**Kick-off: cable functional trainer with two weight stacks**

Home users want one machine for pulling and pressing in any direction, with each arm loaded separately. We will build a free-standing cable trainer with two independent weight stacks, a chin-up bar and storage for handles. Plan for 1,200 machines a year.

**Use, for each side**
- Resistance at the handle, friction apart: from 35 N or less up to at least 300 N, in steps of no more than 25 N.
- The handle pulls out at least 1,800 mm at every outlet height.
- The cable outlet can be set from 400 mm or lower to 1,650 mm or higher, in steps of no more than 100 mm.
- One person changes the height without lifting the weights. Releasing the outlet takes no more than 40 N.
- The outlet follows the pull through at least 180 degrees.
- Handles change without tools.

**Whole machine**
- Outlets at least 1,100 mm apart when they face forward, so that a user can stand between the cables.
- No more than 2,300 mm high, 2,000 mm wide and 1,200 mm deep, handles apart, with the outlets turned any way.
- The chin-up bar carries a 130 kg user hanging at mid-span (1,300 N) without yielding.
- Room to hang at least four accessories.
- It stands free while one side is pulled level at full weight from any height. It also takes M10 floor anchors.
- It can be carried in pieces through a 750 mm door.

**Duty and environment**
- Dry indoor rooms, 5 to 40 °C, with sweat on everything that hands touch.
- Endurance as for home equipment to ISO 20957: 12,000 pulls of the full weight.

Processes, materials and suppliers are open.

# The design

## What the handle asks of the stack

The height limit and the 1,800 mm pull conflict, so I settle the cable ratio first. Hanging the stack on two falls of cable halves both its travel and the force at the hand.

- Fifteen plates of about 4.45 kg give steps of 4.45 × 9.81 / 2 = 22 N.
- The top plate, selector rod and pulley hanger weigh about 5.5 kg, so the lightest setting is 27 N.
- The full stack gives (15 × 4.45 + 5.5) × 9.81 / 2 = 354 N. I design for 360 N of cable tension.

The stack rises 1,090 mm before its hanger meets the bracket under the arm, so the handle travels 2,180 mm.

The other load cases are 720 N on any pulley that the cable wraps by half a turn, and 1,300 N on the chin-up bar.

## Main choices

| Question | Chosen | Weighed | Why it loses |
|---|---|---|---|
| Cable ratio | 2 : 1 | 1 : 1 with half the iron | Saves 184 mm of stack. Even in a 2,300 mm machine the pull is only about 1,510 mm |
| Cable's dead end | On the sliding carriage | On the frame | Moving the outlet over its 1,520 mm range would move the stack 760 mm |
| Towers | Each turned 20° outward to the front | Parallel | The rear crossmember grows from 721 to 1,123 mm, and the front feet stand closer together |
| Frame | Several weldments, bolted together | One weldment | 1,650 × 1,190 mm won't pass the door |
| Chin-up bar steel | S355 | S235 | 202 MPa leaves only 16% to yield |

## A cable that ignores the outlet's height

From the handle the cable passes between two outlet pulleys and rises to a wide pulley at the arm's nose. It runs back over the arm, down under the stack pulley and up to two pulleys inside the arm. It then drops to the base and rises to the carriage's back. Both runs that end on the carriage are parallel to the front upright, so one shortens as the other lengthens.

The rising run lies on the swivel's own axis, so turning the outlet doesn't change the cable's length either.

Each side has eight pulleys with a pitch diameter of 74 mm, 23 times the 3.2 mm rope. The dead end is an M6 swaged stud, held by a lock nut above the anchor and a nut below. These set the slack without twisting the rope.

## Locking and turning the outlet

The 44.45 mm front upright has 20 holes at 80 mm. A 12.7 mm plunger reaches 10 mm past the upright's face and withdraws 12 mm. Its spring has a rate of 1.24 N/mm. With 12.5 mm of preload it needs 15 N to start and 30 N at full pull.

The upright is polished stainless steel, because sliding bushes would wear paint away.

The swivel turns in a fork of 4.76 mm plate. A straight upward pull puts 720 N on the swivel, and the ears bend. Their inner corners are therefore rounded to 3 mm.

## A selector rod that leaves the stack

On a long pull the rod, which hangs 505 mm below the top plate, comes out of the plates left behind. A rod that never left them would have to reach below the floor, since its tip already rests only 68 mm above it. Instead the rod is pointed and every plate has a funnel. A tip of 2 mm radius in a mouth of 14.5 mm radius allows 12.5 mm of error; play in the guides gives about 10 mm.

A finger in that mouth, or between the plates, would be crushed as the stack comes down. Each stack must therefore get a fixed guard over its whole travel, and this need is still missed. The selector pin rides up with the stack, so the guard needs a slot for it all the way. How that slot keeps fingers out while the pin stays within reach has to be worked out, and the guard adds cost. The model that follows lacks the guard, and it can't be released until it has one.

## Pieces and processes at 1,200 a year

| Pieces | Material | Process | What it asks of the shape |
|---|---|---|---|
| Base, rear upright, arm, crossmember | S235 tube | Saw, mandrel bend, drill, mill, weld, powder coat | Holes and seam on straight lengths; round window corners |
| Feet, sockets, fork, brackets, swivel cheeks | S235 sheet, 3.04 and 4.76 mm; S355MC for the fork | Laser, press brake | Inner bend radius equal to thickness |
| Fixed pulley cheeks, riser discs | S235 sheet | Blanking die | Flat, simple outlines |
| Chin-up bar and flanges | S355 | Saw, laser, weld | Mitred ends |
| Front uprights, guide rods | Stainless 304 | Saw, drill, polish | Constant section |
| Weight and top plates | Cast iron | Sand cast, machine, paint | Draft; weight plates faced to 24.5 mm to keep the pin holes in step |
| Pulleys, knobs | PA6-GF30 | Injection mould | Even walls; pulleys bored afterwards |
| Slide and guide bushes; end caps | PA6; PP | Injection mould | Side slides for the barbs |
| Short spacers; pivot and top bushes | Sintered steel; bronze | Press and sinter | Straight walls |
| Selector rod, plunger, pins | C45 | Mill or turn, zinc plate | Chamfers |
| Bumpers, ball stops | Natural rubber | Compression mould | One parting |
| Straps; grip | Webbing; PVC tube | Hot cut and sew; saw | Constant width; square ends |

The arm is a separate tube, welded to the post 120 mm below the bend over two inner channels. It is then short enough to handle when its pulley windows are milled.

**Bought:** 6002 bearings, circlips, the cable with its swaged ends, snap links, D-rings, magnets, tethers and fasteners.

## Building it without lifting a loaded frame

1. Weld and coat the frame pieces. Press in bushes and bearings.
2. Bolt the front upright into the base, slide on the carriage and fit its plunger.
3. Lower the rear upright with its arm over the front upright and bolt both ends.
4. Join the two sides with the crossmember and chin-up bar.
5. Stand the guide rods in the base, leaning outward, and thread on risers, bumpers, plates and collars. The rods end 4 mm below their bracket, so they can be tipped in. Push the collars up into the bracket and lock them.
6. Fit the hanger, swivel and pulleys with the cable, then set the slack and clip on the handle.

## Check against the brief

| Target | Verdict |
|---|---|
| 35 N or less to 300 N, steps up to 25 N | Met: 27 to 354 N, 22 N steps |
| Pull 1,800 mm | Met: 2,180 mm |
| Outlet 400 to 1,650 mm, steps up to 100 mm | Met: 338 to 1,858 mm, 80 mm steps |
| Height change leaves the weights at rest | Met: parallel cable runs |
| Release up to 40 N | Met: 30 N at full pull, with the other hand taking the carriage's weight |
| Swivel 180° | Met: 215° |
| Handles change without tools | Met: snap link |
| Outlets 1,100 mm apart | Met: 1,294 mm, facing forward |
| 2,300 × 2,000 × 1,200 mm | Met: 2,060 high, 1,190 deep, 1,650 wide over the feet; about 1,775 over the cables' end fittings with both outlets turned outward |
| Chin-up bar 1,300 N | Bar met: 1,300 × 1,107 / 4 / 1,783 mm³ = 202 MPa against 355. Flanges, welds and arms to be tested |
| Four accessories | Met: five pegs |
| Stands free, one side pulled | Met: 360 N × 1.86 m = 670 N·m, against 1,120 forward and 720 outward from the stacks' weight alone |
| M10 anchors | Met: four 12 mm holes |
| 750 mm door | Met: the largest piece is about 900 × 2,060 mm but only 90 mm thick |
| Indoor use, sweat | Coated, plated or stainless surfaces; to be tested |
| 12,000 full pulls | To be tested |

**Weak spots**
- Both full stacks pulled level and forward from the top give 1,340 N·m, more than the 1,120 that the stacks' weight alone can hold. The frame's 87 kg, centred about 740 mm behind the front feet's edge, add 630, which makes 1,750 N·m, 30% more than the pull. Home users may never drill their floor, so the front feet start 460 mm ahead of the front uprights and take up nearly all the depth allowed. At 316 mm the machine would hold 1,440 N·m, only 7% more than the pull. A jerk also presses the frame down, with twice its force, where the stack hangs 0.79 m behind that edge. While the stacks can rise, tipping therefore takes 630 / 2 / (1.86 - 2 × 0.79) = 1,125 N on each handle, three times the full weight. Once both stacks have met their stops, 1,750 / 2 / 1.86 = 470 N on each is enough, so I still ask for the anchors.
- The fork's ears may see nearly 200 MPa at their roots in an upward pull. This is an estimate to be tested. S235 would leave hardly more than the margin for which I turned it down in the chin-up bar, and a broken ear would let go of a loaded cable, so the fork is of S355 too: 355 / 200 leaves over 75% to yield.
- The sleeve's wall at the fork weld is the next weakest place, at an estimated 80,000 full sideways pulls.
- A bearing's outer ring may creep round in its nylon seat under the heaviest loads. A shoulder and circlip stop it moving sideways. An endurance rig must show the wear.

design.py (build123d, millimetres) builds the pieces and their assembly, and ends with product, the parts list, where each made piece names the folder of its shop programs. Part 1 of 2:

FILE: design.py
"""Cable functional trainer: two splayed towers, each with a weight stack and a cable outlet that slides and swivels."""
from collections import defaultdict
from contextlib import contextmanager
from math import cos, degrees, radians, sin, tan

from build123d import *

# In a tower, x runs across, y to the rear from the front upright's axis, and z up.

# Stock
SHEET, PLATE = 3.04, 4.76
TUBE_W, TUBE_H, TUBE_R = 76.2, 50.8, 4.5
WALL, CROSS_WALL = 2.3, 3  # of the square tubes, and of the crossmember that carries the pegs
BOLT_HOLE, WASHER_T, BIG_WASHER_T = 11, 2, 2.5

# Frame
HALF_SPAN, SPLAY = 607.5, 20
BASE_TOP = PLATE + TUBE_H
FOOT_Y, FOOT_ANGLE, FOOT_W, FOOT_TOE, FOOT_LEG, FLOOR_HOLE = -460, 60, 100, 44, 70, 12
POST_Y, KINK_Z, LEAN, BEND_R = 638, 280, 3, 150
ARM_Z, ARM_SLOPE, ARM_NOSE = 1982, 4, -160
ELBOW_TAIL, SPLICE_L, SPLICE_LEG = 120, 80, 21  # the straight below the bend, and the two channels inside its seam
POST_FRONT, POST_BOLTS = POST_Y - TUBE_H / 2, (30, 108)
BASE_END, FLANGE_TOP, GUSSET = POST_FRONT - PLATE, 128, 36
WELD_NUT_PILOT = (12.5, 1.15)  # DIN 929 M10
HEEL_W, HEEL_L, HEEL_HOLE_Y = 90, 118, 98
UPRIGHT, UPRIGHT_TOP = 44.45, 1954
INDEX_Z, INDEX_PITCH, INDEX_COUNT, INDEX_HOLE = 275, 80, 20, 14
SOCKET_W, SOCKET_DEPTH, SOCKET_H, SOCKET_Z = 51, 50, 78, 1885
SOCKET_BOLTS, TOP_BOLTS = (78, 118), (1899, 1939)
BRACKET_W, BRACKET_Z, BRACKET_Y, BRACKET_NOSE = 60, 1889, (174, 415), (136, 42)
CAP_EDGE, CAP_CROWN, CAP_PLUG, CAP_WALL, CAP_TONGUE = 4, 11, 12, 2.5, 16
CROSS_Z, CROSS_W, CROSS_BOLTS, CROSS_PLATE_L, CROSS_PLATE_T = 1090, 38.1, 116, 150, 7.94
PEG_D, PEG_L, PEG_ANGLE, PEG_PITCH, PEG_COUNT = 9.525, 42, 35, 80, 5
CHIN_Y, CHIN_D, CHIN_WALL, CHIN_BOLTS, CHIN_PLATE_L, END_PLATE_W = 40, 31.75, 3, 80, 120, 50

# Carriage and pop pin
CARRIAGE_Z = INDEX_Z + 7 * INDEX_PITCH
SLEEVE, SLEEVE_L, SNAP_HOLE, SNAP_DOWN = 60.325, 162, 12, 15
RIM_H, SLIDE_L, SLIDE_WALL, SLIDE_LID, SLIDE_PLAY = 7, 30, 2, 2.5, 0.3
FORK_GAP, FORK_R, FORK_OFF, FORK_HOLE = 77, 12.5, 25.5, 12.5
FORK_ROOT_R = 3  # rounds the root of each ear, on the flat beside the bend
LOOP_D, LOOP_Y, LOOP_H, LOOP_REACH, LOOP_R = 12.7, 19, 126, 110, 25
ANCHOR_D, ANCHOR_L = 22.225, 44
ANCHOR_BORE = 6.6  # clears the cable's M6 stud
BOSS_D, BOSS_L, BOSS_BORE, BOSS_THREAD, BOSS_TAP_L = 25.4, 34, 16, 20, 12.5
NOSE_D, NOSE_L, PISTON_D, PISTON_L, STEM_D, STEM_L, PIN_TRAVEL = 12.7, 18, 15.6, 12, 8, 46, 12
RETAINER_AF, RETAINER_HEAD, RETAINER_L, SPRING_SEAT = 22.225, 7, 10, 12
SPRING_D, SPRING_WIRE, SPRING_L = 12, 1, PIN_TRAVEL + SPRING_SEAT
KNOB_D, KNOB_H, KNOB_RIM, KNOB_NECK, KNOB_WALL, KNOB_THREAD_L = 48, 32, 10, 16, 3, 16

# Pulleys and cable
CABLE_D, PITCH_R = 5, 37
ROPE_D = 3.2  # the 7 x 19 rope under the coat
PULLEY_D, PULLEY_W, V_PULLEY_D, V_PULLEY_W, WEB = 88.9, 22, 108, 44, 3.5
BEARING_D, BEARING_BORE, BEARING_W = 32, 15, 9  # 6002-2RS
HUB_W, HUB_WALL, HUB_SEAT, HUB_SHOULDER = 17, 3.5, BEARING_D - 0.08, 28.5
CIRCLIP_T, CIRCLIP_W, CIRCLIP_GAP, CIRCLIP_GROOVE = 1.2, 3.2, 8, (33.7, 1.3)  # DIN 472 32 x 1.2 and its groove
SPACER_D, SPACER_WALL, SPACER_HOLE = 15.875, 2.7, 16.5
CHEEK_GAP, CHEEK_R, CHEEK_FLAT = 25.4, 45, 32
CHEEK_OUT = CHEEK_GAP / 2 + SHEET
SHORT_SPACER_D, SHORT_SPACER_BORE, SHORT_SPACER_L, SHORT_SPACER_SPIGOT = 19, 10.3, 8, 4
AXLE_W = BEARING_W + 2 * SHORT_SPACER_L  # 0.4 under the gap, so that it slides in; the bolt draws the cheeks tight
LONG_SPACER_L = (TUBE_W - AXLE_W) / 2
PIVOT_Y, ANCHOR_Y, STACK_Y = -116, (SLEEVE + ANCHOR_D) / 2, 325
PIVOT_L, PIVOT_WALL, BUSH_D, BUSH_BORE, BUSH_L, BUSH_FLANGE = 68, 2.1, 21.5, 12.2, 14, 4
SWIVEL_R, SWIVEL_Y, NOTCH_L, NOTCH_H = 86, -54, 57, 38
OUTLET_PULLEYS = ((-67, 14), (-PITCH_R, 100))
OUTLET_Z = OUTLET_PULLEYS[1][1] - PITCH_R
WINDOW_R, ARM_WINDOW_R = 3.5, 7.5  # the corners of milled windows are round
BASE_WINDOW_L, ARM_WINDOWS = 84, ((-146, -24, 56), (98, 373, 2 * CHEEK_OUT))  # front, rear and width
CAP_CATCH = ARM_WINDOWS[0][0] - ARM_NOSE + 0.5  # the cap's barbs hook behind the first window's edge

# Weight stack
ROD_D, ROD_PITCH, ROD_HOLE, ROD_TOP = 19.05, 125, 19.5, 1885
ROD_SEAT_D, ROD_SEAT_DEPTH, DRILL_POINT = 8.5, 2, tan(radians(31))  # drilled for the collar's set screw
RISER_D, RISER_WALL, RISER_H, DISC_D = 38.1, 1.9, 125, 60
BUMPER_D, BUMPER_H = 62, 25
WEIGHT_L, WEIGHT_W, WEIGHT_T, WEIGHT_BULGE, WEIGHT_EDGE, WEIGHTS = 244, 102, 24.5, (8, 5), 3, 15
GROOVE_R, CENTRE_HOLE = 6.5, 25
GATE_Y = WEIGHT_L / 2 + WEIGHT_BULGE[1] + 0.5
GUIDE_D, GUIDE_BORE, GUIDE_FLANGE_D, GUIDE_FLANGE, GUIDE_BARB, BARB_ROOM = 25, 19.5, 31, 2, (0.6, 3), 5
GUIDE_SEAT, GUIDE_CATCH = GUIDE_D - 0.2, WEIGHT_T - WEIGHT_EDGE - BARB_ROOM + 0.6
TOP_BUSH_BORE, TOP_BUSH_L = 19.3, 25
TOP_L, TOP_W, TOP_BULGE, TOP_SLAB, TOP_H, TOP_BOSS_H, TOP_DRAFT = 184, 54, (10, 6), 32, 70, 55, 7
CROSS_SCREW_Z, CROSS_SCREW_X, CROSS_SCREW_SEAT, PARK_Y, PARK_HOLE = 14, 25, 19, -40, 11
STACK_Z = BASE_TOP + RISER_H + BUMPER_H
STACK_TOP = STACK_Z + WEIGHTS * WEIGHT_T
SELECTOR_UP, SELECTOR_L, SELECTOR_HOLES, SELECTOR_HOLE, SELECTOR_TAP_L = 72, 577, 20, 10.5, 32
SELECTOR_TIP_D, SELECTOR_POINT_L = 4, 13
HANGER_Z, HANGER_AXLE, HANGER_L, HANGER_HOLE = 695, 59, 50, 13
COLLAR_D, COLLAR_H, SPIGOT_D, SPIGOT_H, SPIGOT_HOLE = 34.925, 25, 25, 16, 25.8
COLLAR_Z = BRACKET_Z - COLLAR_H - 3  # clear of the bracket, so that the frame may flex
PIN_D, PIN_L, PIN_TAIL, PIN_EYE, MAGNET_T = 9.525, 112, 10, 4, 5
TETHER_LEAD, TETHER_COIL, TETHER_RING_R, TETHER_SWING, TETHER_DROOP = 46, 108, 9, 28, {"left": -35, "right": -16}

# Cable end and handle
BALL_Y, BALL_D, BALL_L, BALL_RIM = -135.6, 38, 30, 11
CLEVIS_D, CLEVIS_L, CLEVIS_SHANK, CLEVIS_SHANK_L, CLEVIS_SLOT, CLEVIS_PIN_AT = 19.05, 50, 12, 18, (5.2, 19), 41
CLEVIS_HOLE, CLEVIS_BORE, CLEVIS_SEAT = 6, 8.5, 14
TERMINAL_BALL, TERMINAL_SHANK, TERMINAL_SHANK_L = 8, 5.6, 12  # MS20664 C4 as swaged
STUD_D, STUD_L, STUD_THREAD_L, STUD_GRIP = 6, 135, 90, 38  # M6 swage stud with a long thread
STUD_OUT = 24  # the stud's tip stands this far above the anchor, halfway through its adjustment
END_PIN_D, END_PIN_HOLE, END_PIN_HEAD, END_PIN_TIP = 7.9, 8, (12.7, 6), 4
CLIP_GROOVE, CLIP_GAP = (6, 0.75), 0.3  # DIN 6799 size 6
EYE_PITCH, EYE_W, EYE_HOLE = 22, 21, 11.5
LINK_WIRE, LINK_R, LINK_CENTRES = 8, (9, 15), 48
RING_WIRE, RING_R, RING_SIDE = 4, 16.5, 10
STRAP_W, STRAP_T, STRAP_RINGS, STRAP_FORK, STRAP_LAP, STRAP_L = 25, 1.5, (57, 117, 177), 237, 42, 357
PLY = STRAP_T / 2 + 0.1
GRIP_D, GRIP_WALL, GRIP_L = 31.75, 3.3, 130

LOW, HIGH = (Align.CENTER, Align.CENTER, Align.MIN), (Align.CENTER, Align.CENTER, Align.MAX)


def arm_z(y, above=0):
    """Height of the arm's centre line at y, or of a line parallel to it."""
    return ARM_Z - y * tan(radians(ARM_SLOPE)) + above / cos(radians(ARM_SLOPE))


def post_y(z):
    return POST_Y - (z - KINK_Z) * tan(radians(LEAN))


def tower_place(hand):
    """hand is 1 for the left tower, whose inner side is +x, and -1 for the right one."""
    return Pos(-hand * HALF_SPAN, 0, 0) * Rot(0, 0, -hand * SPLAY)


ARM = Pos(0, 0, ARM_Z) * Rot(-ARM_SLOPE, 0, 0)
ELBOW = Axis((0, POST_Y, KINK_Z), (0, -tan(radians(LEAN)), 1)).intersect(Plane(ARM))
ELBOW_ANGLE = 90 - LEAN - ARM_SLOPE
SPLICE = Pos(ELBOW) * Rot(LEAN, 0, 0) * Pos(0, 0, -BEND_R * tan(radians(ELBOW_ANGLE / 2)) - ELBOW_TAIL)
POST_PATH = [Vector(0, POST_Y, PLATE), Vector(0, POST_Y, KINK_Z), SPLICE.position]
ARM_PATH = [Vector(0, ARM_NOSE, 0), *[Plane(ARM).to_local_coords(p) for p in (ELBOW, SPLICE.position)]]
CHEEK_UP = CHEEK_FLAT - WALL
BASE_PULLEY = (ANCHOR_Y + PITCH_R, BASE_TOP + CHEEK_UP)
TOP_PULLEY = (STACK_Y, arm_z(STACK_Y, TUBE_H / 2 + CHEEK_UP))
V_PULLEY = (PIVOT_Y + PITCH_R, arm_z(PIVOT_Y + PITCH_R, 12))
ARM_PULLEYS = [(y, arm_z(y, -10)) for y in (ANCHOR_Y + 3 * PITCH_R, STACK_Y - 2 * PITCH_R)]
STACK_PULLEY = (STACK_Y, HANGER_Z + HANGER_AXLE)
CHIN_SEAT = Pos(0, CHIN_Y, arm_z(CHIN_Y)) * Rot(-ARM_SLOPE, 0, 0)
CROSS_SEAT = Pos(0, post_y(CROSS_Z), CROSS_Z) * Rot(90 + LEAN, 0, 0)
CHIN_END, CROSS_END = [(tower_place(-1) * seat * Pos(-TUBE_W / 2 - t, 0, 0)).position for seat, t in ((CHIN_SEAT, PLATE), (CROSS_SEAT, CROSS_PLATE_T))]
CHIN_HOLES = [(CHIN_SEAT * Pos(0, s * CHIN_BOLTS / 2, 0)).position for s in (-1, 1)]
CROSS_HOLES = [(CROSS_SEAT * Pos(0, s * CROSS_BOLTS / 2, 0)).position for s in (-1, 1)]
ARM_HOLES = [(Plane(ARM).to_local_coords(Vector(spot)), d) for spots, d in
             (([(0, *p) for p in (V_PULLEY, *ARM_PULLEYS)], SPACER_HOLE), (CHIN_HOLES, BOLT_HOLE)) for spot in spots]
RODS_Y = (STACK_Y - ROD_PITCH / 2, STACK_Y + ROD_PITCH / 2)
SELECTOR_DROPS = [SELECTOR_UP + (k + 1) * WEIGHT_T - GROOVE_R for k in range(SELECTOR_HOLES)]
ROD_L, ROD_SEAT_AT = ROD_TOP - PLATE - WALL, COLLAR_Z + COLLAR_H / 2 - PLATE - WALL
LIFT = BRACKET_Z - STACK_PULLEY[1] - CHEEK_R


# Shapes that several pieces share
def box_section(w, h, wall=WALL):
    with BuildSketch() as section:
        RectangleRounded(w, h, TUBE_R)
        RectangleRounded(w - 2 * wall, h - 2 * wall, TUBE_R - wall, mode=Mode.SUBTRACT)
    return section.sketch


def round_tube(d, wall, length):
    with BuildPart() as tube:
        Cylinder(d / 2, length, align=LOW)
        Hole(d / 2 - wall)
    return tube.part


def turned(*points):
    """A solid of revolution about z, from the (radius, z) corners of its half section."""
    with BuildPart() as piece:
        with BuildSketch(Plane.XZ):
            Polygon(*points, align=None)
        revolve(axis=Axis.Z)
    return piece.part


def flanged_bush(bore, seat, length, flange_d, flange):
    """The flange stands on z = 0; the seat has its interference, and a lead-in."""
    r = seat / 2
    return turned((bore / 2, -length), (r - 0.6, -length), (r - 0.25, 0.5 - length), (r, 0.5 - length), (r, 0),
                  (flange_d / 2, 0), (flange_d / 2, flange), (bore / 2, flange))


def channel(width, t, side):
    """Sheet bent to a U that opens toward +z, with an inner radius of t; side is its outline in y and z."""
    reach = 2 * side.bounding_box().diagonal + 2 * side.center().length
    with BuildPart() as piece:
        with BuildSketch(Plane.XZ):
            with Locations((0, reach / 2)):
                RectangleRounded(width, reach, 2 * t)
                RectangleRounded(width - 2 * t, reach - 2 * t, t, mode=Mode.SUBTRACT)
        extrude(amount=reach, both=True)
        with BuildSketch(Plane.YZ):
            add(side)
        extrude(amount=width, both=True, mode=Mode.INTERSECT)
    return piece.part


def bolt_plate(length, width, pitch, t):
    with BuildPart() as plate:
        with BuildSketch():
            RectangleRounded(width, length, 5)
            with GridLocations(0, pitch, 1, 2):
                Circle(BOLT_HOLE / 2, mode=Mode.SUBTRACT)
        extrude(amount=t)
    return plate.part


def splayed_bar(section, half):
    """A bar along x, mitred at both ends to the towers' splay."""
    with BuildPart() as bar:
        with BuildSketch(Plane.YZ):
            add(section)
        extrude(amount=half + TUBE_W, both=True)
        for s in (-1, 1):
            split(bisect_by=Plane((s * half, 0, 0), z_dir=(-s * cos(radians(SPLAY)), -sin(radians(SPLAY)), 0)))
    return bar.part


def bulged(width, length, bulge, corner):
    """A rectangle whose long sides and ends bow outward."""
    x, y = width / 2, length / 2
    with BuildSketch() as outline:
        with BuildLine():
            for s in (-1, 1):
                ThreePointArc((s * x, -s * y), (s * (x + bulge[0]), 0), (s * x, s * y))
                ThreePointArc((s * x, s * y), (0, s * (y + bulge[1])), (-s * x, s * y))
        make_face()
        fillet(outline.vertices(), corner)
    return outline.sketch


# Base
def make_base_tube():
    with BuildPart() as tube:
        with BuildSketch(Plane.XZ.offset(-BASE_END)):
            with Locations((0, PLATE + TUBE_H / 2)):
                add(box_section(TUBE_W, TUBE_H))
        extrude(amount=BASE_END - FOOT_Y)
        split(bisect_by=Plane(Pos(0, FOOT_Y, 0) * Rot(FOOT_ANGLE, 0, 0)), keep=Keep.BOTTOM)
        with BuildSketch(Plane.XY.offset(BASE_TOP)):
            with Locations((0, BASE_PULLEY[0])):
                RectangleRounded(2 * CHEEK_OUT, BASE_WINDOW_L, WINDOW_R)  # the pulley dips into it
            with Locations(*[(0, y) for y in RODS_Y]):
                Circle(ROD_HOLE / 2)
            with Locations((0, STACK_Y)):
                Circle(CENTRE_HOLE / 2)
        extrude(amount=-WALL, mode=Mode.SUBTRACT)
    return tube.part


def make_front_foot():
    start = 2 * PLATE * tan(radians(FOOT_ANGLE / 2))
    with BuildPart() as foot:
        with BuildSketch() as toe:
            with Locations((0, -start)):
                Rectangle(FOOT_W, FOOT_TOE - start, align=(Align.CENTER, Align.MAX))
            fillet(toe.vertices().group_by(Axis.Y)[0], 12)
            with Locations((0, 16 - FOOT_TOE)):
                Circle(FLOOR_HOLE / 2, mode=Mode.SUBTRACT)
        extrude(amount=PLATE)
        revolve(foot.faces().sort_by(Axis.Y)[-1], Axis((0, -start, 2 * PLATE), (1, 0, 0)), FOOT_ANGLE)
        with BuildSketch(Plane(Rot(FOOT_ANGLE, 0, 0))) as leg:
            Polygon((-FOOT_W / 2, start), (FOOT_W / 2, start), (TUBE_W / 2 + 2, FOOT_LEG), (-TUBE_W / 2 - 2, FOOT_LEG), align=None)
            fillet(leg.vertices().group_by(Axis.Y)[-1], 12)
        extrude(amount=PLATE)
    return foot.part


def make_base_flange():
    with BuildPart() as flange:
        with BuildSketch(Plane.XZ):
            with Locations((0, PLATE)):
                RectangleRounded(TUBE_W, FLANGE_TOP - PLATE, TUBE_R, align=(Align.CENTER, Align.MIN))
            for z, d in zip(POST_BOLTS, (WELD_NUT_PILOT[0], BOLT_HOLE)):
                with Locations((0, z)):
                    Circle(d / 2, mode=Mode.SUBTRACT)
        extrude(amount=PLATE)
    return flange.part


def make_gusset():
    with BuildPart() as gusset:
        with BuildSketch(Plane.YZ):
            Polygon((0, 0), (0, GUSSET), (-3, GUSSET), (-GUSSET, 3), (-GUSSET, 0), align=None)
        extrude(amount=PLATE / 2, both=True)
    return gusset.part


def socket(height, slope, holes):
    """A U round the front upright's end; its length lies along y."""
    with BuildSketch() as side:
        Polygon((0, 0), (height, 0), (height, 2 * SHEET), (height - (SOCKET_DEPTH - 2 * SHEET) * tan(radians(slope)), SOCKET_DEPTH),
                (0, SOCKET_DEPTH), align=None)
        with Locations(*[(at, SOCKET_W / 2) for at in holes]):
            Circle(BOLT_HOLE / 2, mode=Mode.SUBTRACT)
    return channel(SOCKET_W, SHEET, side.sketch)


def make_base_socket():
    return socket(SOCKET_H, 0, [z - BASE_TOP for z in SOCKET_BOLTS])


def make_pulley_cheek():
    with BuildPart() as cheek:
        with BuildSketch(Plane.YZ) as disc:
            Circle(CHEEK_R)
            split(bisect_by=Plane.XZ.offset(CHEEK_FLAT), keep=Keep.BOTTOM)
            fillet(disc.vertices().group_by(Axis.Y)[0], 2)
            Circle(BOLT_HOLE / 2, mode=Mode.SUBTRACT)
        extrude(amount=SHEET / 2, both=True)
    return cheek.part


def make_front_upright():
    with BuildPart() as upright:
        with BuildSketch(Plane.XY.offset(BASE_TOP)):
            add(box_section(UPRIGHT, UPRIGHT))
        extrude(amount=UPRIGHT_TOP - BASE_TOP)
        with BuildSketch(Plane.YZ):
            with Locations(*[(0, INDEX_Z + k * INDEX_PITCH) for k in range(INDEX_COUNT)]):
                Circle(INDEX_HOLE / 2)
        extrude(amount=UPRIGHT, mode=Mode.SUBTRACT)
        with BuildSketch(Plane.YZ):
            with Locations(*[(0, z) for z in SOCKET_BOLTS + TOP_BOLTS]):
                Circle(BOLT_HOLE / 2)
        extrude(amount=UPRIGHT, both=True, mode=Mode.SUBTRACT)
    return upright.part


# Rear upright and what is welded to it
def make_rear_upright():
    with BuildPart() as upright:
        with BuildLine():
            FilletPolyline(*POST_PATH, radius=BEND_R)
        with BuildSketch(Plane(POST_PATH[0])):
            add(box_section(TUBE_W, TUBE_H))
        sweep()
        with BuildSketch(Plane.YZ):
            with Locations(*[(p.Y, p.Z) for p in CROSS_HOLES]):
                Circle(BOLT_HOLE / 2)
        extrude(amount=TUBE_W, both=True, mode=Mode.SUBTRACT)
        with BuildSketch(Plane.XZ.offset(-POST_Y)):
            with Locations(*[(0, z) for z in POST_BOLTS]):
                Circle(BOLT_HOLE / 2)
        extrude(amount=TUBE_H, both=True, mode=Mode.SUBTRACT)
    return upright.part


def make_top_arm():
    # The mill can't take the whole bent tube, so arm and bend are welded on the post and ground flush
    with BuildPart() as arm:
        with BuildLine():
            FilletPolyline(*ARM_PATH, radius=BEND_R)
        with BuildSketch(Plane.XZ.offset(-ARM_NOSE)):
            add(box_section(TUBE_W, TUBE_H))
        sweep()
        with BuildSketch():
            for front, rear, width in ARM_WINDOWS:
                with Locations((0, (front + rear) / 2)):
                    RectangleRounded(width, rear - front, ARM_WINDOW_R)
        extrude(amount=TUBE_H, both=True, mode=Mode.SUBTRACT)
        with BuildSketch(Plane.YZ):
            for spot, d in ARM_HOLES:
                with Locations((spot.Y, spot.Z)):
                    Circle(d / 2)
        extrude(amount=TUBE_W, both=True, mode=Mode.SUBTRACT)
    return arm.part


def make_splice_channel():
    """Two of them stand out of the post's end, to line the arm up and back its seam."""
    return channel(TUBE_W - 2 * WALL - 0.3, SHEET, Rectangle(SPLICE_L, SPLICE_LEG, align=(Align.CENTER, Align.MIN)))

def make_rear_foot():
    with BuildPart() as foot:
        with BuildSketch():
            RectangleRounded(HEEL_W, HEEL_L, 4, align=(Align.CENTER, Align.MIN))
            with Locations((0, HEEL_HOLE_Y)):
                Circle(FLOOR_HOLE / 2, mode=Mode.SUBTRACT)
        extrude(amount=PLATE)
    return foot.part


def make_top_socket():
    return socket(arm_z(2 * SHEET - SOCKET_W / 2, -TUBE_H / 2) - SOCKET_Z, ARM_SLOPE, [z - SOCKET_Z for z in TOP_BOLTS])


def make_rod_bracket():
    front, rear = BRACKET_Y
    with BuildSketch() as side:
        Polygon((front, 0), (rear, 0), *[(y, arm_z(y, -TUBE_H / 2) - BRACKET_Z) for y in (rear, BRACKET_NOSE[0])],
                BRACKET_NOSE, (front, 2 * SHEET), align=None)
    with BuildPart() as bracket:
        add(channel(BRACKET_W, SHEET, side.sketch))
        with Locations(*[(0, y, 0) for y in RODS_Y]):
            Hole(SPIGOT_HOLE / 2)
        with Locations(*[(0, STACK_Y + s * PITCH_R, 0) for s in (-1, 1)]):
            Hole(7)  # for the two falls of cable
    return bracket.part

def make_end_cap():
    plug_w, plug_h = TUBE_W - 2 * WALL - 0.3, TUBE_H - 2 * WALL - 0.3
    with BuildPart() as cap:
        with BuildSketch():
            RectangleRounded(TUBE_W, TUBE_H, TUBE_R)
        extrude(amount=CAP_CROWN + 1, taper=1)
        with BuildSketch(Plane.XZ):
            with BuildLine():
                crown = ThreePointArc((-TUBE_W / 2, CAP_EDGE), (0, CAP_CROWN), (TUBE_W / 2, CAP_EDGE))
                Polyline(crown @ 1, (TUBE_W / 2, 0), (-TUBE_W / 2, 0), crown @ 0)
            make_face()
        extrude(amount=TUBE_H, both=True, mode=Mode.INTERSECT)
        with BuildSketch():
            RectangleRounded(plug_w, plug_h, TUBE_R - WALL)  # the plug
        extrude(amount=-CAP_PLUG, taper=0.5)
        with BuildPart(mode=Mode.SUBTRACT):
            with BuildSketch(Plane.XY.offset(-CAP_PLUG)):
                RectangleRounded(plug_w - 4, plug_h - 4, 2)
            extrude(amount=CAP_PLUG + CAP_CROWN, taper=1)
            with BuildSketch(Plane.XZ):
                with Locations((0, CAP_CROWN - crown.radius)):
                    Circle(crown.radius - CAP_WALL)
            extrude(amount=TUBE_H, both=True, mode=Mode.INTERSECT)
        for s in (1, -1):  # two tongues with barbs
            with BuildSketch():
                with Locations((0, s * (plug_h / 2 - 1))):
                    Rectangle(CAP_TONGUE, 2)
            extrude(amount=-CAP_CATCH - 4, taper=0.5)
            with BuildSketch(Plane.YZ):
                Polygon(*[(s * (plug_h / 2 + out), -CAP_CATCH - down) for out, down in ((-1, 0), (0.9, 0), (-0.5, 4), (-1, 4))][::-s], align=None)
            extrude(amount=CAP_TONGUE / 2 - 2, both=True)
    return cap.part


def make_post_backing_plate():
    return bolt_plate(114, TUBE_W - 6, POST_BOLTS[1] - POST_BOLTS[0], SHEET)


# Between the towers
def make_crossmember():
    return splayed_bar(box_section(CROSS_W, TUBE_W, CROSS_WALL), CROSS_END.X)


def make_crossmember_flange():
    return bolt_plate(CROSS_PLATE_L, END_PLATE_W, CROSS_BOLTS, CROSS_PLATE_T)


def make_crossmember_backing_plate():
    return bolt_plate(CROSS_PLATE_L, END_PLATE_W, CROSS_BOLTS, SHEET)


def make_peg():
    with BuildPart() as peg:
        with Locations((0, 0, PEG_L)):
            Cylinder(PEG_D / 2, PEG_L + PEG_D, align=HIGH)
        split(bisect_by=Plane(Rot(-PEG_ANGLE, 0, 0)))
    return peg.part


def make_chin_bar():
    with BuildSketch() as section:
        Circle(CHIN_D / 2)
        Circle(CHIN_D / 2 - CHIN_WALL, mode=Mode.SUBTRACT)
    return splayed_bar(section.sketch, CHIN_END.X)


def make_chin_bar_flange():
    return bolt_plate(CHIN_PLATE_L, END_PLATE_W, CHIN_BOLTS, PLATE)


def make_chin_bar_backing_plate():
    return bolt_plate(CHIN_PLATE_L, END_PLATE_W, CHIN_BOLTS, SHEET)


# Carriage
def make_sleeve():
    with BuildPart() as sleeve:
        with BuildSketch():
            add(box_section(SLEEVE, SLEEVE))
        extrude(amount=SLEEVE_L / 2, both=True)
        with BuildSketch(Plane.XZ):
            with GridLocations(0, SLEEVE_L - 2 * SNAP_DOWN, 1, 2):
                Circle(SNAP_HOLE / 2)
        extrude(amount=SLEEVE, both=True, mode=Mode.SUBTRACT)
        with BuildSketch(Plane.YZ):
            Circle(INDEX_HOLE / 2)
        extrude(amount=SLEEVE, mode=Mode.SUBTRACT)
    return sleeve.part


def make_slide_bush():
    """A thin liner with a rim; ribs bear on the upright, and two barbs snap into the sleeve."""
    outer, bore = SLEEVE - 2 * WALL - 0.3, UPRIGHT + 2 * SLIDE_PLAY
    room, lid = outer - 2 * SLIDE_WALL, RIM_H - SLIDE_LID
    with BuildPart() as bush:
        with BuildSketch():
            RectangleRounded(SLEEVE, SLEEVE, TUBE_R)
        extrude(amount=RIM_H, taper=1)
        with BuildSketch():
            RectangleRounded(outer, outer, 2.5)
        extrude(amount=-SLIDE_L, taper=0.5)
        with BuildSketch(Plane.XY.offset(-SLIDE_L)):
            RectangleRounded(room + 0.2, room + 0.2, 1.5)
            with PolarLocations(bore / 2 + 0.3, 4):
                with GridLocations(0, 26, 1, 2):
                    Rectangle(5, 2, align=(Align.MIN, Align.CENTER), mode=Mode.SUBTRACT)  # ribs
        extrude(amount=SLIDE_L + lid, taper=0.5, mode=Mode.SUBTRACT)
        with BuildSketch(Plane.XY.offset(lid)):
            RectangleRounded(bore + 0.6, bore + 0.6, 3)
        extrude(amount=RIM_H, mode=Mode.SUBTRACT)
        with BuildPart(mode=Mode.PRIVATE) as barb:
            with BuildSketch(Plane.XZ.offset(room / 2 + 0.5)):
                with Locations((0, -SNAP_DOWN)):
                    Circle(SNAP_HOLE / 2 - 0.4)
            extrude(amount=4, taper=1)
            split(bisect_by=Plane(Pos(0, -outer / 2 - 0.4, -SNAP_DOWN) * Rot(95, 0, 0)), keep=Keep.BOTTOM)
        with PolarLocations(0, 2):
            add(barb.part)
    return bush.part


def make_fork():
    root = -PIVOT_Y - SLEEVE / 2
    with BuildSketch() as side:
        with Locations((0, FORK_OFF)):
            Circle(FORK_R)
            Rectangle(root, 2 * FORK_R, align=(Align.MIN, Align.CENTER))
        with Locations((root, 0)):
            Rectangle(root - 18, FORK_OFF, align=(Align.MAX, Align.MIN))
        fillet(side.vertices().group_by(Axis.Y)[1].sort_by(Axis.X)[-1], FORK_ROOT_R)
        with Locations((0, FORK_OFF)):
            Circle(FORK_HOLE / 2, mode=Mode.SUBTRACT)
    return channel(FORK_GAP + 2 * PLATE, PLATE, side.sketch)


def make_loop():
    with BuildPart() as loop:
        with BuildLine():
            FilletPolyline((-LOOP_H / 2, 0, 0), (-LOOP_H / 2, 0, LOOP_REACH), (LOOP_H / 2, 0, LOOP_REACH), (LOOP_H / 2, 0, 0), radius=LOOP_R)
        with BuildSketch():
            with Locations((-LOOP_H / 2, 0)):
                Circle(LOOP_D / 2)
        sweep()
    return loop.part


def make_cable_anchor():
    """The cable's swaged stud passes up through it, and is clamped by a nut at each end."""
    with BuildPart() as anchor:
        Cylinder(ANCHOR_D / 2, ANCHOR_L, rotation=(0, 0, 90))
        Hole(ANCHOR_BORE / 2)
    return anchor.part


def make_pin_boss():
    with BuildPart() as boss:
        Cylinder(BOSS_D / 2, BOSS_L, align=LOW)
        with Locations((0, 0, BOSS_L)):
            CounterBoreHole(BOSS_BORE / 2, BOSS_THREAD / 2, BOSS_TAP_L)  # M20 x 1.5
            Hole(BOSS_THREAD / 2 - 0.75, BOSS_TAP_L + 2.5)
    return boss.part


def make_plunger():
    top = PISTON_L + STEM_L
    return turned((0, -NOSE_L), (NOSE_D / 2 - 1.5, -NOSE_L), (NOSE_D / 2, 1.5 - NOSE_L), (NOSE_D / 2, 0), (PISTON_D / 2, 0),
                  (PISTON_D / 2, PISTON_L), (STEM_D / 2, PISTON_L), (STEM_D / 2, top - 1), (STEM_D / 2 - 1, top), (0, top))


def make_retainer():
    with BuildPart() as retainer:
        with BuildSketch():
            RegularPolygon(RETAINER_AF / 2, 6, major_radius=False)
        extrude(amount=RETAINER_HEAD)
        add(turned((0, 0), (9, 0), (9, -3.15), (BOSS_THREAD / 2, -3.15), (BOSS_THREAD / 2, 1 - RETAINER_L),
                   (9, -RETAINER_L), (0, -RETAINER_L)))  # M20 x 1.5 with its relief
        with Locations(Pos(0, 0, -RETAINER_L) * Rot(180, 0, 0)):
            CounterBoreHole(STEM_D / 2 + 0.1, SPRING_D / 2 + 0.5, SPRING_SEAT)
    return retainer.part


def make_pin_spring():
    return round_tube(SPRING_D, SPRING_WIRE, SPRING_L)


def knob_moulding():
    neck, rim, under = KNOB_NECK / 2, KNOB_D / 2, KNOB_H - KNOB_WALL
    with BuildPart() as piece:
        with BuildSketch(Plane.XZ) as section:
            Polygon((0, under - 0.5), (3, under - 0.5), (3.3, 0), (neck, 0), (neck + 0.4, under), (rim - KNOB_WALL - 0.2, under),
                    (rim - KNOB_WALL, KNOB_H - KNOB_RIM), (rim, KNOB_H - KNOB_RIM), (rim - 0.15, KNOB_H), (0, KNOB_H), align=None)
            fillet(section.vertices().group_by(Axis.Y)[-1].sort_by(Axis.X)[-1], 4.5)
            fillet(section.vertices().filter_by_position(Axis.Y, under, under), 1.5)
        revolve(axis=Axis.Z)
    return piece.part


def make_pop_pin_knob():
    with BuildPart() as knob:
        add(knob_moulding())
        with Locations(Rot(180, 0, 0)):
            CounterBoreHole(3.4, STEM_D / 2, KNOB_THREAD_L + 2, KNOB_THREAD_L + 4.5)  # M8
    return knob.part


# Swivel
def make_swivel_cheek():
    low, top = -PIVOT_L / 2, 2 * SWIVEL_R - PIVOT_L / 2
    with BuildPart() as cheek:
        with BuildSketch(Plane.YZ) as outline:
            with BuildLine():
                Polyline((SWIVEL_Y, low), (0, low), (0, -low), (-NOTCH_L, -low), (-NOTCH_L, NOTCH_H - low),
                         (0, NOTCH_H - low), (0, top), (SWIVEL_Y, top))
                ThreePointArc((SWIVEL_Y, top), (SWIVEL_Y - SWIVEL_R, low + SWIVEL_R), (SWIVEL_Y, low))
            make_face()
            fillet([v for v in outline.vertices() if v.Y > PIVOT_L and v.X > SWIVEL_Y or v.X == -NOTCH_L], 10)
            with Locations(*OUTLET_PULLEYS):
                Circle(BOLT_HOLE / 2, mode=Mode.SUBTRACT)
        extrude(amount=SHEET / 2, both=True)
    return cheek.part


def make_pivot_tube():
    return round_tube(CHEEK_GAP, (CHEEK_GAP - BUSH_D) / 2, PIVOT_L)


def make_pivot_bush():
    return flanged_bush(BUSH_BORE, BUSH_D + 0.04, BUSH_L - BUSH_FLANGE, 2 * FORK_R, BUSH_FLANGE)


# Pulleys
def sheave(d, width, stock):
    """Hub, web and grooved rim; the bearing is pressed in from below, between a shoulder and a circlip. With stock, this is the moulding."""
    r, half, root, hub, seat = d / 2, width / 2, PITCH_R - CABLE_D / 2, BEARING_D / 2 + HUB_WALL, HUB_SEAT / 2 - stock
    with BuildPart() as wheel:
        with BuildSketch(Plane.XZ) as section:
            with BuildLine():
                groove = JernArc((root, 0), (0, 1), 3, -55)
                Polyline(groove @ 1, (r, half - 2.5), (r, half), (r - 4, half), (root - 3.2, 4), (root - 3.5, WEB / 2), (hub, WEB / 2),
                         (hub - 0.3, HUB_W / 2), (HUB_SHOULDER / 2, HUB_W / 2), (HUB_SHOULDER / 2, 0))
                mirror(about=Plane.XZ)
            make_face()
            fillet([v for v in section.vertices() if abs(abs(v.Y) - WEB / 2) < 0.01], 1.5)
            Polygon((0, -HUB_W / 2), (HUB_SEAT / 2 + 0.5, -HUB_W / 2), (seat + stock / 2, 1.5 - HUB_W / 2), (seat, BEARING_W / 2),
                    (0, BEARING_W / 2), align=None, mode=Mode.SUBTRACT)
            if not stock:
                with Locations((0, -BEARING_W / 2)):
                    Rectangle(*CIRCLIP_GROOVE, align=(Align.CENTER, Align.MAX), mode=Mode.SUBTRACT)
        revolve(axis=Axis.Z)
    return wheel.part


def make_pulley(stock=0):
    return sheave(PULLEY_D, PULLEY_W, stock)


def make_v_pulley(stock=0):
    return sheave(V_PULLEY_D, V_PULLEY_W, stock)


def make_short_spacer():
    """Its spigot is pressed into the bearing, so that a pulley goes in between its cheeks as one piece."""
    return flanged_bush(SHORT_SPACER_BORE, BEARING_BORE + 0.01, SHORT_SPACER_SPIGOT, SHORT_SPACER_D, SHORT_SPACER_L)


def make_long_spacer():
    return round_tube(SPACER_D, SPACER_WALL, LONG_SPACER_L)


# Weight stack
def make_guide_rod():
    """It ends under the bracket, so that it can lean out to take the plates; the collar's set screw stands in its seat."""
    r = ROD_SEAT_D / 2
    seat = turned((0, 0), (r, 0), (r, ROD_SEAT_DEPTH), (0, ROD_SEAT_DEPTH + r * DRILL_POINT))
    with BuildPart() as rod:
        Cylinder(ROD_D / 2, ROD_L, align=LOW)
        with Locations(Pos(-ROD_D / 2, 0, ROD_SEAT_AT) * Rot(0, 90, 0)):
            add(seat, mode=Mode.SUBTRACT)
    return rod.part


def make_riser_tube():
    return round_tube(RISER_D, RISER_WALL, RISER_H - 2 * SHEET)


def make_riser_disc():
    return round_tube(DISC_D, (DISC_D - ROD_HOLE) / 2, SHEET)


def make_bumper():
    with BuildPart() as bumper:
        add(turned((ROD_HOLE / 2, 0), (BUMPER_D / 2, 0), (BUMPER_D / 2 - 1, BUMPER_H), (ROD_HOLE / 2, BUMPER_H)))
        fillet(bumper.edges().group_by(Axis.Z)[-1].sort_by(SortBy.LENGTH)[-1], 6)
    return bumper.part


def make_weight_plate(stock=0):
    """A groove underneath takes the selector pin. With stock on top for facing, this is the undrilled casting."""
    parting, r = WEIGHT_T - WEIGHT_EDGE, CENTRE_HOLE / 2
    with BuildPart() as slab:
        with BuildSketch():
            add(bulged(WEIGHT_W, WEIGHT_L, WEIGHT_BULGE, 8))
        extrude(amount=WEIGHT_T + stock, taper=2)
        chamfer(slab.faces().sort_by(Axis.Z)[0].edges(), WEIGHT_EDGE + stock)
        chamfer(slab.faces().sort_by(Axis.Z)[-1].edges(), WEIGHT_EDGE)
    with BuildPart() as recess:  # for the bush's flange above and its barbs below
        Cone(GUIDE_FLANGE_D / 2 + 2.5, GUIDE_FLANGE_D / 2 + 3, BARB_ROOM + 1, align=LOW)
        fillet(recess.edges().sort_by(Axis.Z)[0], 2.2)
    with BuildPart() as plate:
        add(Pos(0, 0, WEIGHT_T + stock) * Rot(0, 180, 0) * slab.part)
        with BuildSketch(Plane.YZ):
            with BuildLine():
                roof = CenterArc((0, GROOVE_R), GROOVE_R, 5, 170)
                Polyline(roof @ 1, (-GROOVE_R - 0.7, -1), (GROOVE_R + 0.7, -1), roof @ 0)
            make_face()
        extrude(amount=WEIGHT_W, both=True, mode=Mode.SUBTRACT)
        add(turned((0, -1), (r, -1), (r - 1, parting), (r + 5, parting + 6), (0, parting + 6)), mode=Mode.SUBTRACT)  # leads the rod in
        with GridLocations(0, ROD_PITCH, 1, 2):
            with Locations(Pos(0, 0, parting), Pos(0, 0, BARB_ROOM) * Rot(180, 0, 0)):
                add(recess.part, mode=Mode.SUBTRACT)
            if not stock:
                Hole(GUIDE_D / 2)
        with Locations((0, GATE_Y, parting)):
            Box(16, 4, 8, align=(Align.CENTER, Align.MAX, Align.MAX))  # a flat where the gate is milled off
    return plate.part


def make_guide_bush():
    """Slit into four fingers, whose barbs snap under the plate; the rod then keeps them spread."""
    bore, seat, barb, tip = GUIDE_BORE / 2, GUIDE_SEAT / 2, GUIDE_D / 2 + GUIDE_BARB[0], -GUIDE_CATCH - GUIDE_BARB[1]
    with BuildPart() as bush:
        add(turned((bore + 0.2, tip), (seat - 0.4, tip), (barb, -GUIDE_CATCH - 0.6), (barb, -GUIDE_CATCH), (seat, -GUIDE_CATCH), (seat, 0),
                   (GUIDE_FLANGE_D / 2, 0), (GUIDE_FLANGE_D / 2, GUIDE_FLANGE), (bore, GUIDE_FLANGE)))
        for plane in (Plane.XZ, Plane.YZ):
            with BuildSketch(plane):
                Polygon((-1.2, tip), (1.2, tip), (1, -4), (-1, -4), align=None)
            extrude(amount=GUIDE_D, both=True, mode=Mode.SUBTRACT)
    return bush.part


def make_top_bush():
    return flanged_bush(TOP_BUSH_BORE, GUIDE_D + 0.06, TOP_BUSH_L, GUIDE_FLANGE_D, GUIDE_FLANGE)


def top_plate_casting():
    """A slab with a boss and two guide towers, trimmed to one drafted outline, with a label pad on each side."""
    with BuildPart() as pads:
        with BuildSketch():
            add(bulged(TOP_W + 2.4, TOP_L, TOP_BULGE, 10))
        extrude(amount=TOP_SLAB - 2, taper=TOP_DRAFT)
        with BuildSketch():
            with Locations((0, 40)):
                Rectangle(TOP_L, 28)
        extrude(amount=TOP_H, both=True, mode=Mode.INTERSECT)
    with BuildPart() as casting:
        with BuildSketch(Plane.XY.offset(TOP_SLAB)):
            with GridLocations(0, 2 * ROD_PITCH, 1, 2):
                SlotCenterToCenter(ROD_PITCH, 58, rotation=90)
        extrude(amount=TOP_H - TOP_SLAB, taper=TOP_DRAFT)
        with Locations((0, 0, TOP_SLAB)):
            Cone(23, 20, TOP_BOSS_H - TOP_SLAB, align=LOW)
            Box(3 * TOP_L, 3 * TOP_L, TOP_SLAB, align=HIGH)
        fillet([e for e in casting.edges().filter_by_position(Axis.Z, TOP_SLAB - 0.1, TOP_SLAB + 0.1) if e.length < TOP_L], 4)
        with BuildSketch():
            add(bulged(TOP_W, TOP_L, TOP_BULGE, 10))
        extrude(amount=TOP_H, taper=TOP_DRAFT, mode=Mode.INTERSECT)
        add(pads.part)
    return casting.part


def make_top_plate():
    with BuildPart() as plate:
        add(top_plate_casting())
        Hole(ROD_HOLE / 2)
        with GridLocations(0, ROD_PITCH, 1, 2):
            Hole(GUIDE_D / 2)
        with BuildSketch(Plane.YZ):
            with Locations((PARK_Y, CROSS_SCREW_Z)):
                Circle(PARK_HOLE / 2)  # parks the selector pin
            with Locations((0, CROSS_SCREW_Z)):
                Circle(5)  # M10
        extrude(amount=TOP_W, both=True, mode=Mode.SUBTRACT)
        for x, d in ((0, SELECTOR_HOLE), (CROSS_SCREW_X, CROSS_SCREW_SEAT)):
            with BuildSketch(Plane.YZ.offset(x)):
                with Locations((0, CROSS_SCREW_Z)):
                    Circle(d / 2)
            extrude(amount=TOP_W, mode=Mode.SUBTRACT)
    return plate.part


def make_selector_rod():
    """Its point finds the stack again after a long pull."""
    with BuildPart() as rod:
        Cylinder(ROD_D / 2, SELECTOR_L - SELECTOR_POINT_L, align=HIGH, rotation=(0, 0, 90))
        with Locations((0, 0, -SELECTOR_L)):
            Cone(SELECTOR_TIP_D / 2, ROD_D / 2, SELECTOR_POINT_L, align=LOW, rotation=(0, 0, 90))
        CounterBoreHole(5.1, 6, SELECTOR_TAP_L, SELECTOR_TAP_L + 6)  # M12
        with BuildSketch(Plane.YZ):
            with Locations(*[(0, -drop) for drop in [SELECTOR_UP - CROSS_SCREW_Z, *SELECTOR_DROPS]]):
                Circle(SELECTOR_HOLE / 2)
        extrude(amount=ROD_D, both=True, mode=Mode.SUBTRACT)
    return rod.part


def make_hanger_cheek():
    half, shoulder = HANGER_L / 2, HANGER_AXLE - 23
    with BuildPart() as cheek:
        with BuildSketch(Plane.YZ):
            Polygon((-half, 0), (half, 0), (half, PLATE), (38.5, shoulder), (-38.5, shoulder), (-half, PLATE), align=None)
            with Locations((0, HANGER_AXLE)):
                Circle(CHEEK_R)
                Circle(BOLT_HOLE / 2, mode=Mode.SUBTRACT)
        extrude(amount=SHEET / 2, both=True)
    return cheek.part

def make_hanger_bridge():
    with BuildPart() as bridge:
        Box(CHEEK_GAP, HANGER_L, PLATE, align=LOW)
        Hole(HANGER_HOLE / 2)
    return bridge.part


def make_collar():
    r, top = COLLAR_D / 2, COLLAR_H + SPIGOT_H
    with BuildPart() as collar:
        add(turned((0, 0), (r - 1, 0), (r, 1), (r, COLLAR_H), (SPIGOT_D / 2, COLLAR_H), (SPIGOT_D / 2, top - 1), (SPIGOT_D / 2 - 1, top), (0, top)))
        Hole(ROD_HOLE / 2)
        with Locations((0, 0, COLLAR_H / 2)):
            Cylinder(4, COLLAR_D, rotation=(0, -90, 0), align=LOW, mode=Mode.SUBTRACT)  # M8
    return collar.part


def make_selector_pin():
    """The tail is knurled where the knob is pressed on."""
    top = MAGNET_T + KNOB_H + PIN_TAIL
    with BuildPart() as pin:
        add(turned((0, -PIN_L), (PIN_D / 2 - 2, -PIN_L), (PIN_D / 2, 4 - PIN_L), (PIN_D / 2, MAGNET_T), (STEM_D / 2 + 0.04, MAGNET_T),
                   (STEM_D / 2 + 0.04, top - 1), (STEM_D / 2 - 1, top), (0, top)))
        with Locations((0, 0, top - PIN_TAIL / 2)):
            Cylinder(PIN_EYE / 2, PIN_D, rotation=(0, 90, 0), mode=Mode.SUBTRACT)
    return pin.part


def make_selector_knob():
    with BuildPart() as knob:
        add(knob_moulding())
        Hole(STEM_D / 2)
    return knob.part

# Cable end and handle
def make_ball_stop():
    r = BALL_D / 2
    return turned((CABLE_D / 2, 0), (8, 0), (r, BALL_RIM), (r, BALL_RIM + 6), (CLEVIS_D / 2 + 2, BALL_L), (CLEVIS_SHANK / 2, BALL_L),
                  (CLEVIS_SHANK / 2, BALL_RIM), (CABLE_D / 2, BALL_RIM))


def make_clevis():
    """The cable's swaged terminal bears on the floor of its bore; its shank carries the ball stop."""
    r, shank = CLEVIS_D / 2, CLEVIS_SHANK / 2 - 0.1
    with BuildPart() as clevis:
        add(turned((0, -CLEVIS_SHANK_L), (shank - 1, -CLEVIS_SHANK_L), (shank, 1 - CLEVIS_SHANK_L), (shank, 0), (r, 0),
                   (r, CLEVIS_L - 2), (r - 2, CLEVIS_L), (0, CLEVIS_L)))
        with Locations((0, 0, CLEVIS_L)):
            Box(CLEVIS_SLOT[0], CLEVIS_D + 2, CLEVIS_SLOT[1], align=HIGH, mode=Mode.SUBTRACT)
            CounterBoreHole(CLEVIS_HOLE / 2, CLEVIS_BORE / 2, CLEVIS_L - CLEVIS_SEAT)
        with Locations((0, 0, CLEVIS_PIN_AT)):
            Cylinder(END_PIN_HOLE / 2, CLEVIS_D + 2, rotation=(0, 90, 0), mode=Mode.SUBTRACT)
    return clevis.part


def make_clevis_pin():
    (head_d, head), (clip_d, clip) = END_PIN_HEAD, CLIP_GROOVE
    r, groove, tip = END_PIN_D / 2, -CLEVIS_D - CLIP_GAP, -CLEVIS_D - END_PIN_TIP
    return turned((0, head), (head_d / 2, head), (head_d / 2, 0), (r, 0), (r, groove), (clip_d / 2, groove), (clip_d / 2, groove - clip),
                  (r, groove - clip), (r, tip + 0.5), (r - 0.5, tip), (0, tip))


def make_cable_eye():
    """A tongue in the clevis; the slot's floor lets it rock a few degrees only."""
    with BuildPart() as eye:
        with BuildSketch(Plane.YZ):
            with Locations((0, EYE_PITCH)):
                Circle(EYE_W / 2)
                Rectangle(EYE_W, EYE_PITCH + CLEVIS_PIN_AT + CLEVIS_SLOT[1] - CLEVIS_L - 0.4, align=(Align.CENTER, Align.MAX))
                Circle(EYE_HOLE / 2, mode=Mode.SUBTRACT)
            Circle(END_PIN_HOLE / 2 + 0.15, mode=Mode.SUBTRACT)
        extrude(amount=PLATE / 2, both=True)
    return eye.part


def webbing(*corners):
    with BuildPart() as strap:
        with BuildSketch():
            with BuildLine():
                FilletPolyline(*corners, radius=2.75)
            trace(line_width=STRAP_T)
        extrude(amount=STRAP_W / 2, both=True)
    return strap.part


def make_tail_strap():
    """Doubled round the end ring; both plies bulge into pockets for three more."""
    loop, hump = 3.7, RING_WIRE / 2 + PLY
    ply = [(loop, hump), (loop, -7), (PLY, -18),
           *[(x, d - y) for y in STRAP_RINGS for x, d in ((PLY, 10), (hump, 4), (hump, -4), (PLY, -10))], (PLY, -STRAP_FORK)]
    return webbing(*[(-x, y) for x, y in reversed(ply)], *ply)


def make_grip_strap():
    """Runs through the grip; both ends are bar-tacked to the tail."""
    half = [(PLY + STRAP_T, STRAP_LAP - STRAP_FORK), (PLY + STRAP_T, -STRAP_FORK),
            (GRIP_L / 2 + PLY, GRIP_D / 2 + 0.5 - STRAP_L), (GRIP_L / 2 + PLY, -STRAP_L)]
    return webbing(*half, *[(-x, y) for x, y in reversed(half)])


def make_grip():
    return round_tube(GRIP_D, GRIP_WALL, GRIP_L)


# Bought parts
def hexagon(flats, height, bore=0):
    with BuildPart() as piece:
        with BuildSketch():
            RegularPolygon(flats / 2, 6, major_radius=False)
            if bore:
                Circle(bore / 2, mode=Mode.SUBTRACT)
        extrude(amount=height)
    return piece.part


def make_bolt(d, length):
    with BuildPart() as bolt:
        add(hexagon(*{10: (16, 6.4), 12: (18, 7.5)}[d]))
        Cylinder(d / 2, length, align=HIGH)
    return bolt.part


def make_lock_nut(d):
    flats, height, top = {6: (10, 5.2, 7), 10: (16, 8.4, 11.4), 12: (18, 10.8, 14.4)}[d]
    with BuildPart() as nut:
        add(hexagon(flats, height, d))
        add(turned((d / 2, height), (0.47 * flats, height), (0.4 * flats, top), (d / 2, top)))
    return nut.part


def make_weld_nut():
    d, height = WELD_NUT_PILOT
    with BuildPart() as nut:
        add(hexagon(17, 8))
        Cylinder(d / 2 - 0.1, height, align=HIGH)
        Hole(5)
    return nut.part


def make_cap_screw():
    with BuildPart() as screw:
        Cylinder(8, 10, align=LOW)
        Cylinder(5, 50, align=HIGH)
        add(Pos(0, 0, 4.5) * hexagon(8, 6), mode=Mode.SUBTRACT)
    return screw.part


def make_set_screw(length):
    with BuildPart() as screw:
        Cylinder(4, length, align=HIGH)
        chamfer(screw.edges().sort_by(Axis.Z)[0], 0.6)
        add(Pos(0, 0, -3.9) * hexagon(4, 4), mode=Mode.SUBTRACT)
    return screw.part


def make_bearing_inner_ring():
    return round_tube(BEARING_BORE + 5.4, 2.7, BEARING_W)


def make_bearing_outer_ring():
    return round_tube(BEARING_D, 5.7, BEARING_W)


def make_e_clip():
    with BuildPart() as clip:
        add(round_tube(12, 3, 0.7))
        Box(8, 5.2, 2, align=(Align.MIN, Align.CENTER, Align.CENTER), mode=Mode.SUBTRACT)
    return clip.part


def make_circlip():
    with BuildPart() as clip:
        add(round_tube(CIRCLIP_GROOVE[0], CIRCLIP_W, CIRCLIP_T))
        Box(BEARING_D, CIRCLIP_GAP, BEARING_W, align=(Align.MIN, Align.CENTER, Align.CENTER), mode=Mode.SUBTRACT)
    return clip.part


def make_cable_terminal():
    with BuildPart() as terminal:
        Sphere(TERMINAL_BALL / 2)
        Cylinder(TERMINAL_SHANK / 2, TERMINAL_SHANK_L, align=HIGH)
        Hole(ROPE_D / 2)
    return terminal.part


def make_cable_stud():
    r, shank, rope = STUD_D / 2, TERMINAL_SHANK / 2, ROPE_D / 2
    return turned((0, 0), (r, 0), (r, -STUD_THREAD_L), (shank, -STUD_THREAD_L), (shank, -STUD_L),
                  (rope, -STUD_L), (rope, STUD_GRIP - STUD_L), (0, STUD_GRIP - STUD_L))


def wire_ring(path, d):
    with BuildPart() as ring:
        with BuildSketch(Plane(path @ 0, z_dir=path % 0)):
            Circle(d / 2)
        sweep(path=path)
    return ring.part


def link_tangents():
    """Where the snap link's straight sides meet its small and its large end."""
    small, large = LINK_R
    flare = (large - small) / LINK_CENTRES
    return [Vector(r * (1 - flare ** 2) ** 0.5, y + r * flare) for r, y in ((small, -small), (large, -small - LINK_CENTRES))]


def make_snap_link():
    a, b = link_tangents()
    with BuildLine() as path:
        ThreePointArc(a, (0, 0), (-a.X, a.Y))
        Line((-a.X, a.Y), (-b.X, b.Y))
        ThreePointArc((-b.X, b.Y), (0, -sum(LINK_R) - LINK_CENTRES), b)
    return wire_ring(path.wire(), LINK_WIRE) - make_snap_gate()


def make_snap_gate():
    a, b = link_tangents()
    with BuildPart() as gate:
        with Locations(Plane((a + b) / 2, z_dir=b - a)):
            Cylinder(LINK_WIRE / 2, (b - a).length)
            Cylinder(LINK_WIRE / 4, (b - a).length + 5)
    return gate.part


def make_d_ring():
    with BuildLine(Plane.YZ) as path:
        FilletPolyline((RING_SIDE, -RING_R), (0, -RING_R), (0, RING_R), (RING_SIDE, RING_R), radius=3.5)
        ThreePointArc((RING_SIDE, RING_R), (RING_SIDE + RING_R, 0), (RING_SIDE, -RING_R))
    return wire_ring(path.wire(), RING_WIRE)


def make_tether():
    """A coiled cord along z, between its two rings."""
    with BuildPart() as tether:
        Cylinder(1.5, 2 * TETHER_LEAD + TETHER_COIL, align=LOW)
        with BuildSketch(Plane.XZ):
            with Locations((0, TETHER_LEAD)):
                Rectangle(6, TETHER_COIL, align=Align.MIN)
            with Locations((5.5, TETHER_LEAD + TETHER_COIL / 2)):
                with GridLocations(0, 4.5, 1, 24):
                    Circle(2)
        revolve(axis=Axis.Z)
    return tether.part


def make_tether_ring():
    with BuildPart() as ring:
        Torus(TETHER_RING_R, 0.8, rotation=(90, 0, 0))
    return ring.part


# Assembly: every copy is entered once, with its place, its body, its joins and the way it comes in
places, bodies = defaultdict(list), defaultdict(list, frame=[])
groups, order, joins, joints, stops, couples, springs, cables = [], [], [], [], [], [], [], []
UP, DOWN, FRONT, BACK, RIGHT, LEFT = (0, 0, 1), (0, 0, -1), (0, -1, 0), (0, 1, 0), (1, 0, 0), (-1, 0, 0)
FLIP, CHEEKS = Rot(180, 0, 0), [Pos(s * (CHEEK_GAP + SHEET) / 2, 0, 0) for s in (-1, 1)]


def point(place, *xyz):
    return [round(v, 3) for v in (place * Pos(*xyz)).position]


def heading(place, way=UP):
    return [round(v, 6) for v in (place * Pos(*way)).position - place.position]


def enter(kind, place, body="frame", **held):
    places[kind].append(place)
    name = f"{kind}-{len(places[kind])}"
    bodies[body].append(name)
    joins.extend([name, other, how] for how, others in held.items() for other in others)
    return name


def put(kind, place, way=None, travel=0, body="frame", **held):
    """way is in the copy's own axes."""
    name = enter(kind, place, body, **held)
    order.append({"put": [name], "from": heading(place, way), "travel": travel} if way else {"put": [name]})
    return name


@contextmanager
def aside(name, way, travel, **more):
    start = len(order)
    yield
    groups.append({"group": name, "steps": order[start:]})
    order[start:] = [{"put": ["@" + name], "from": way, "travel": travel, **more}]
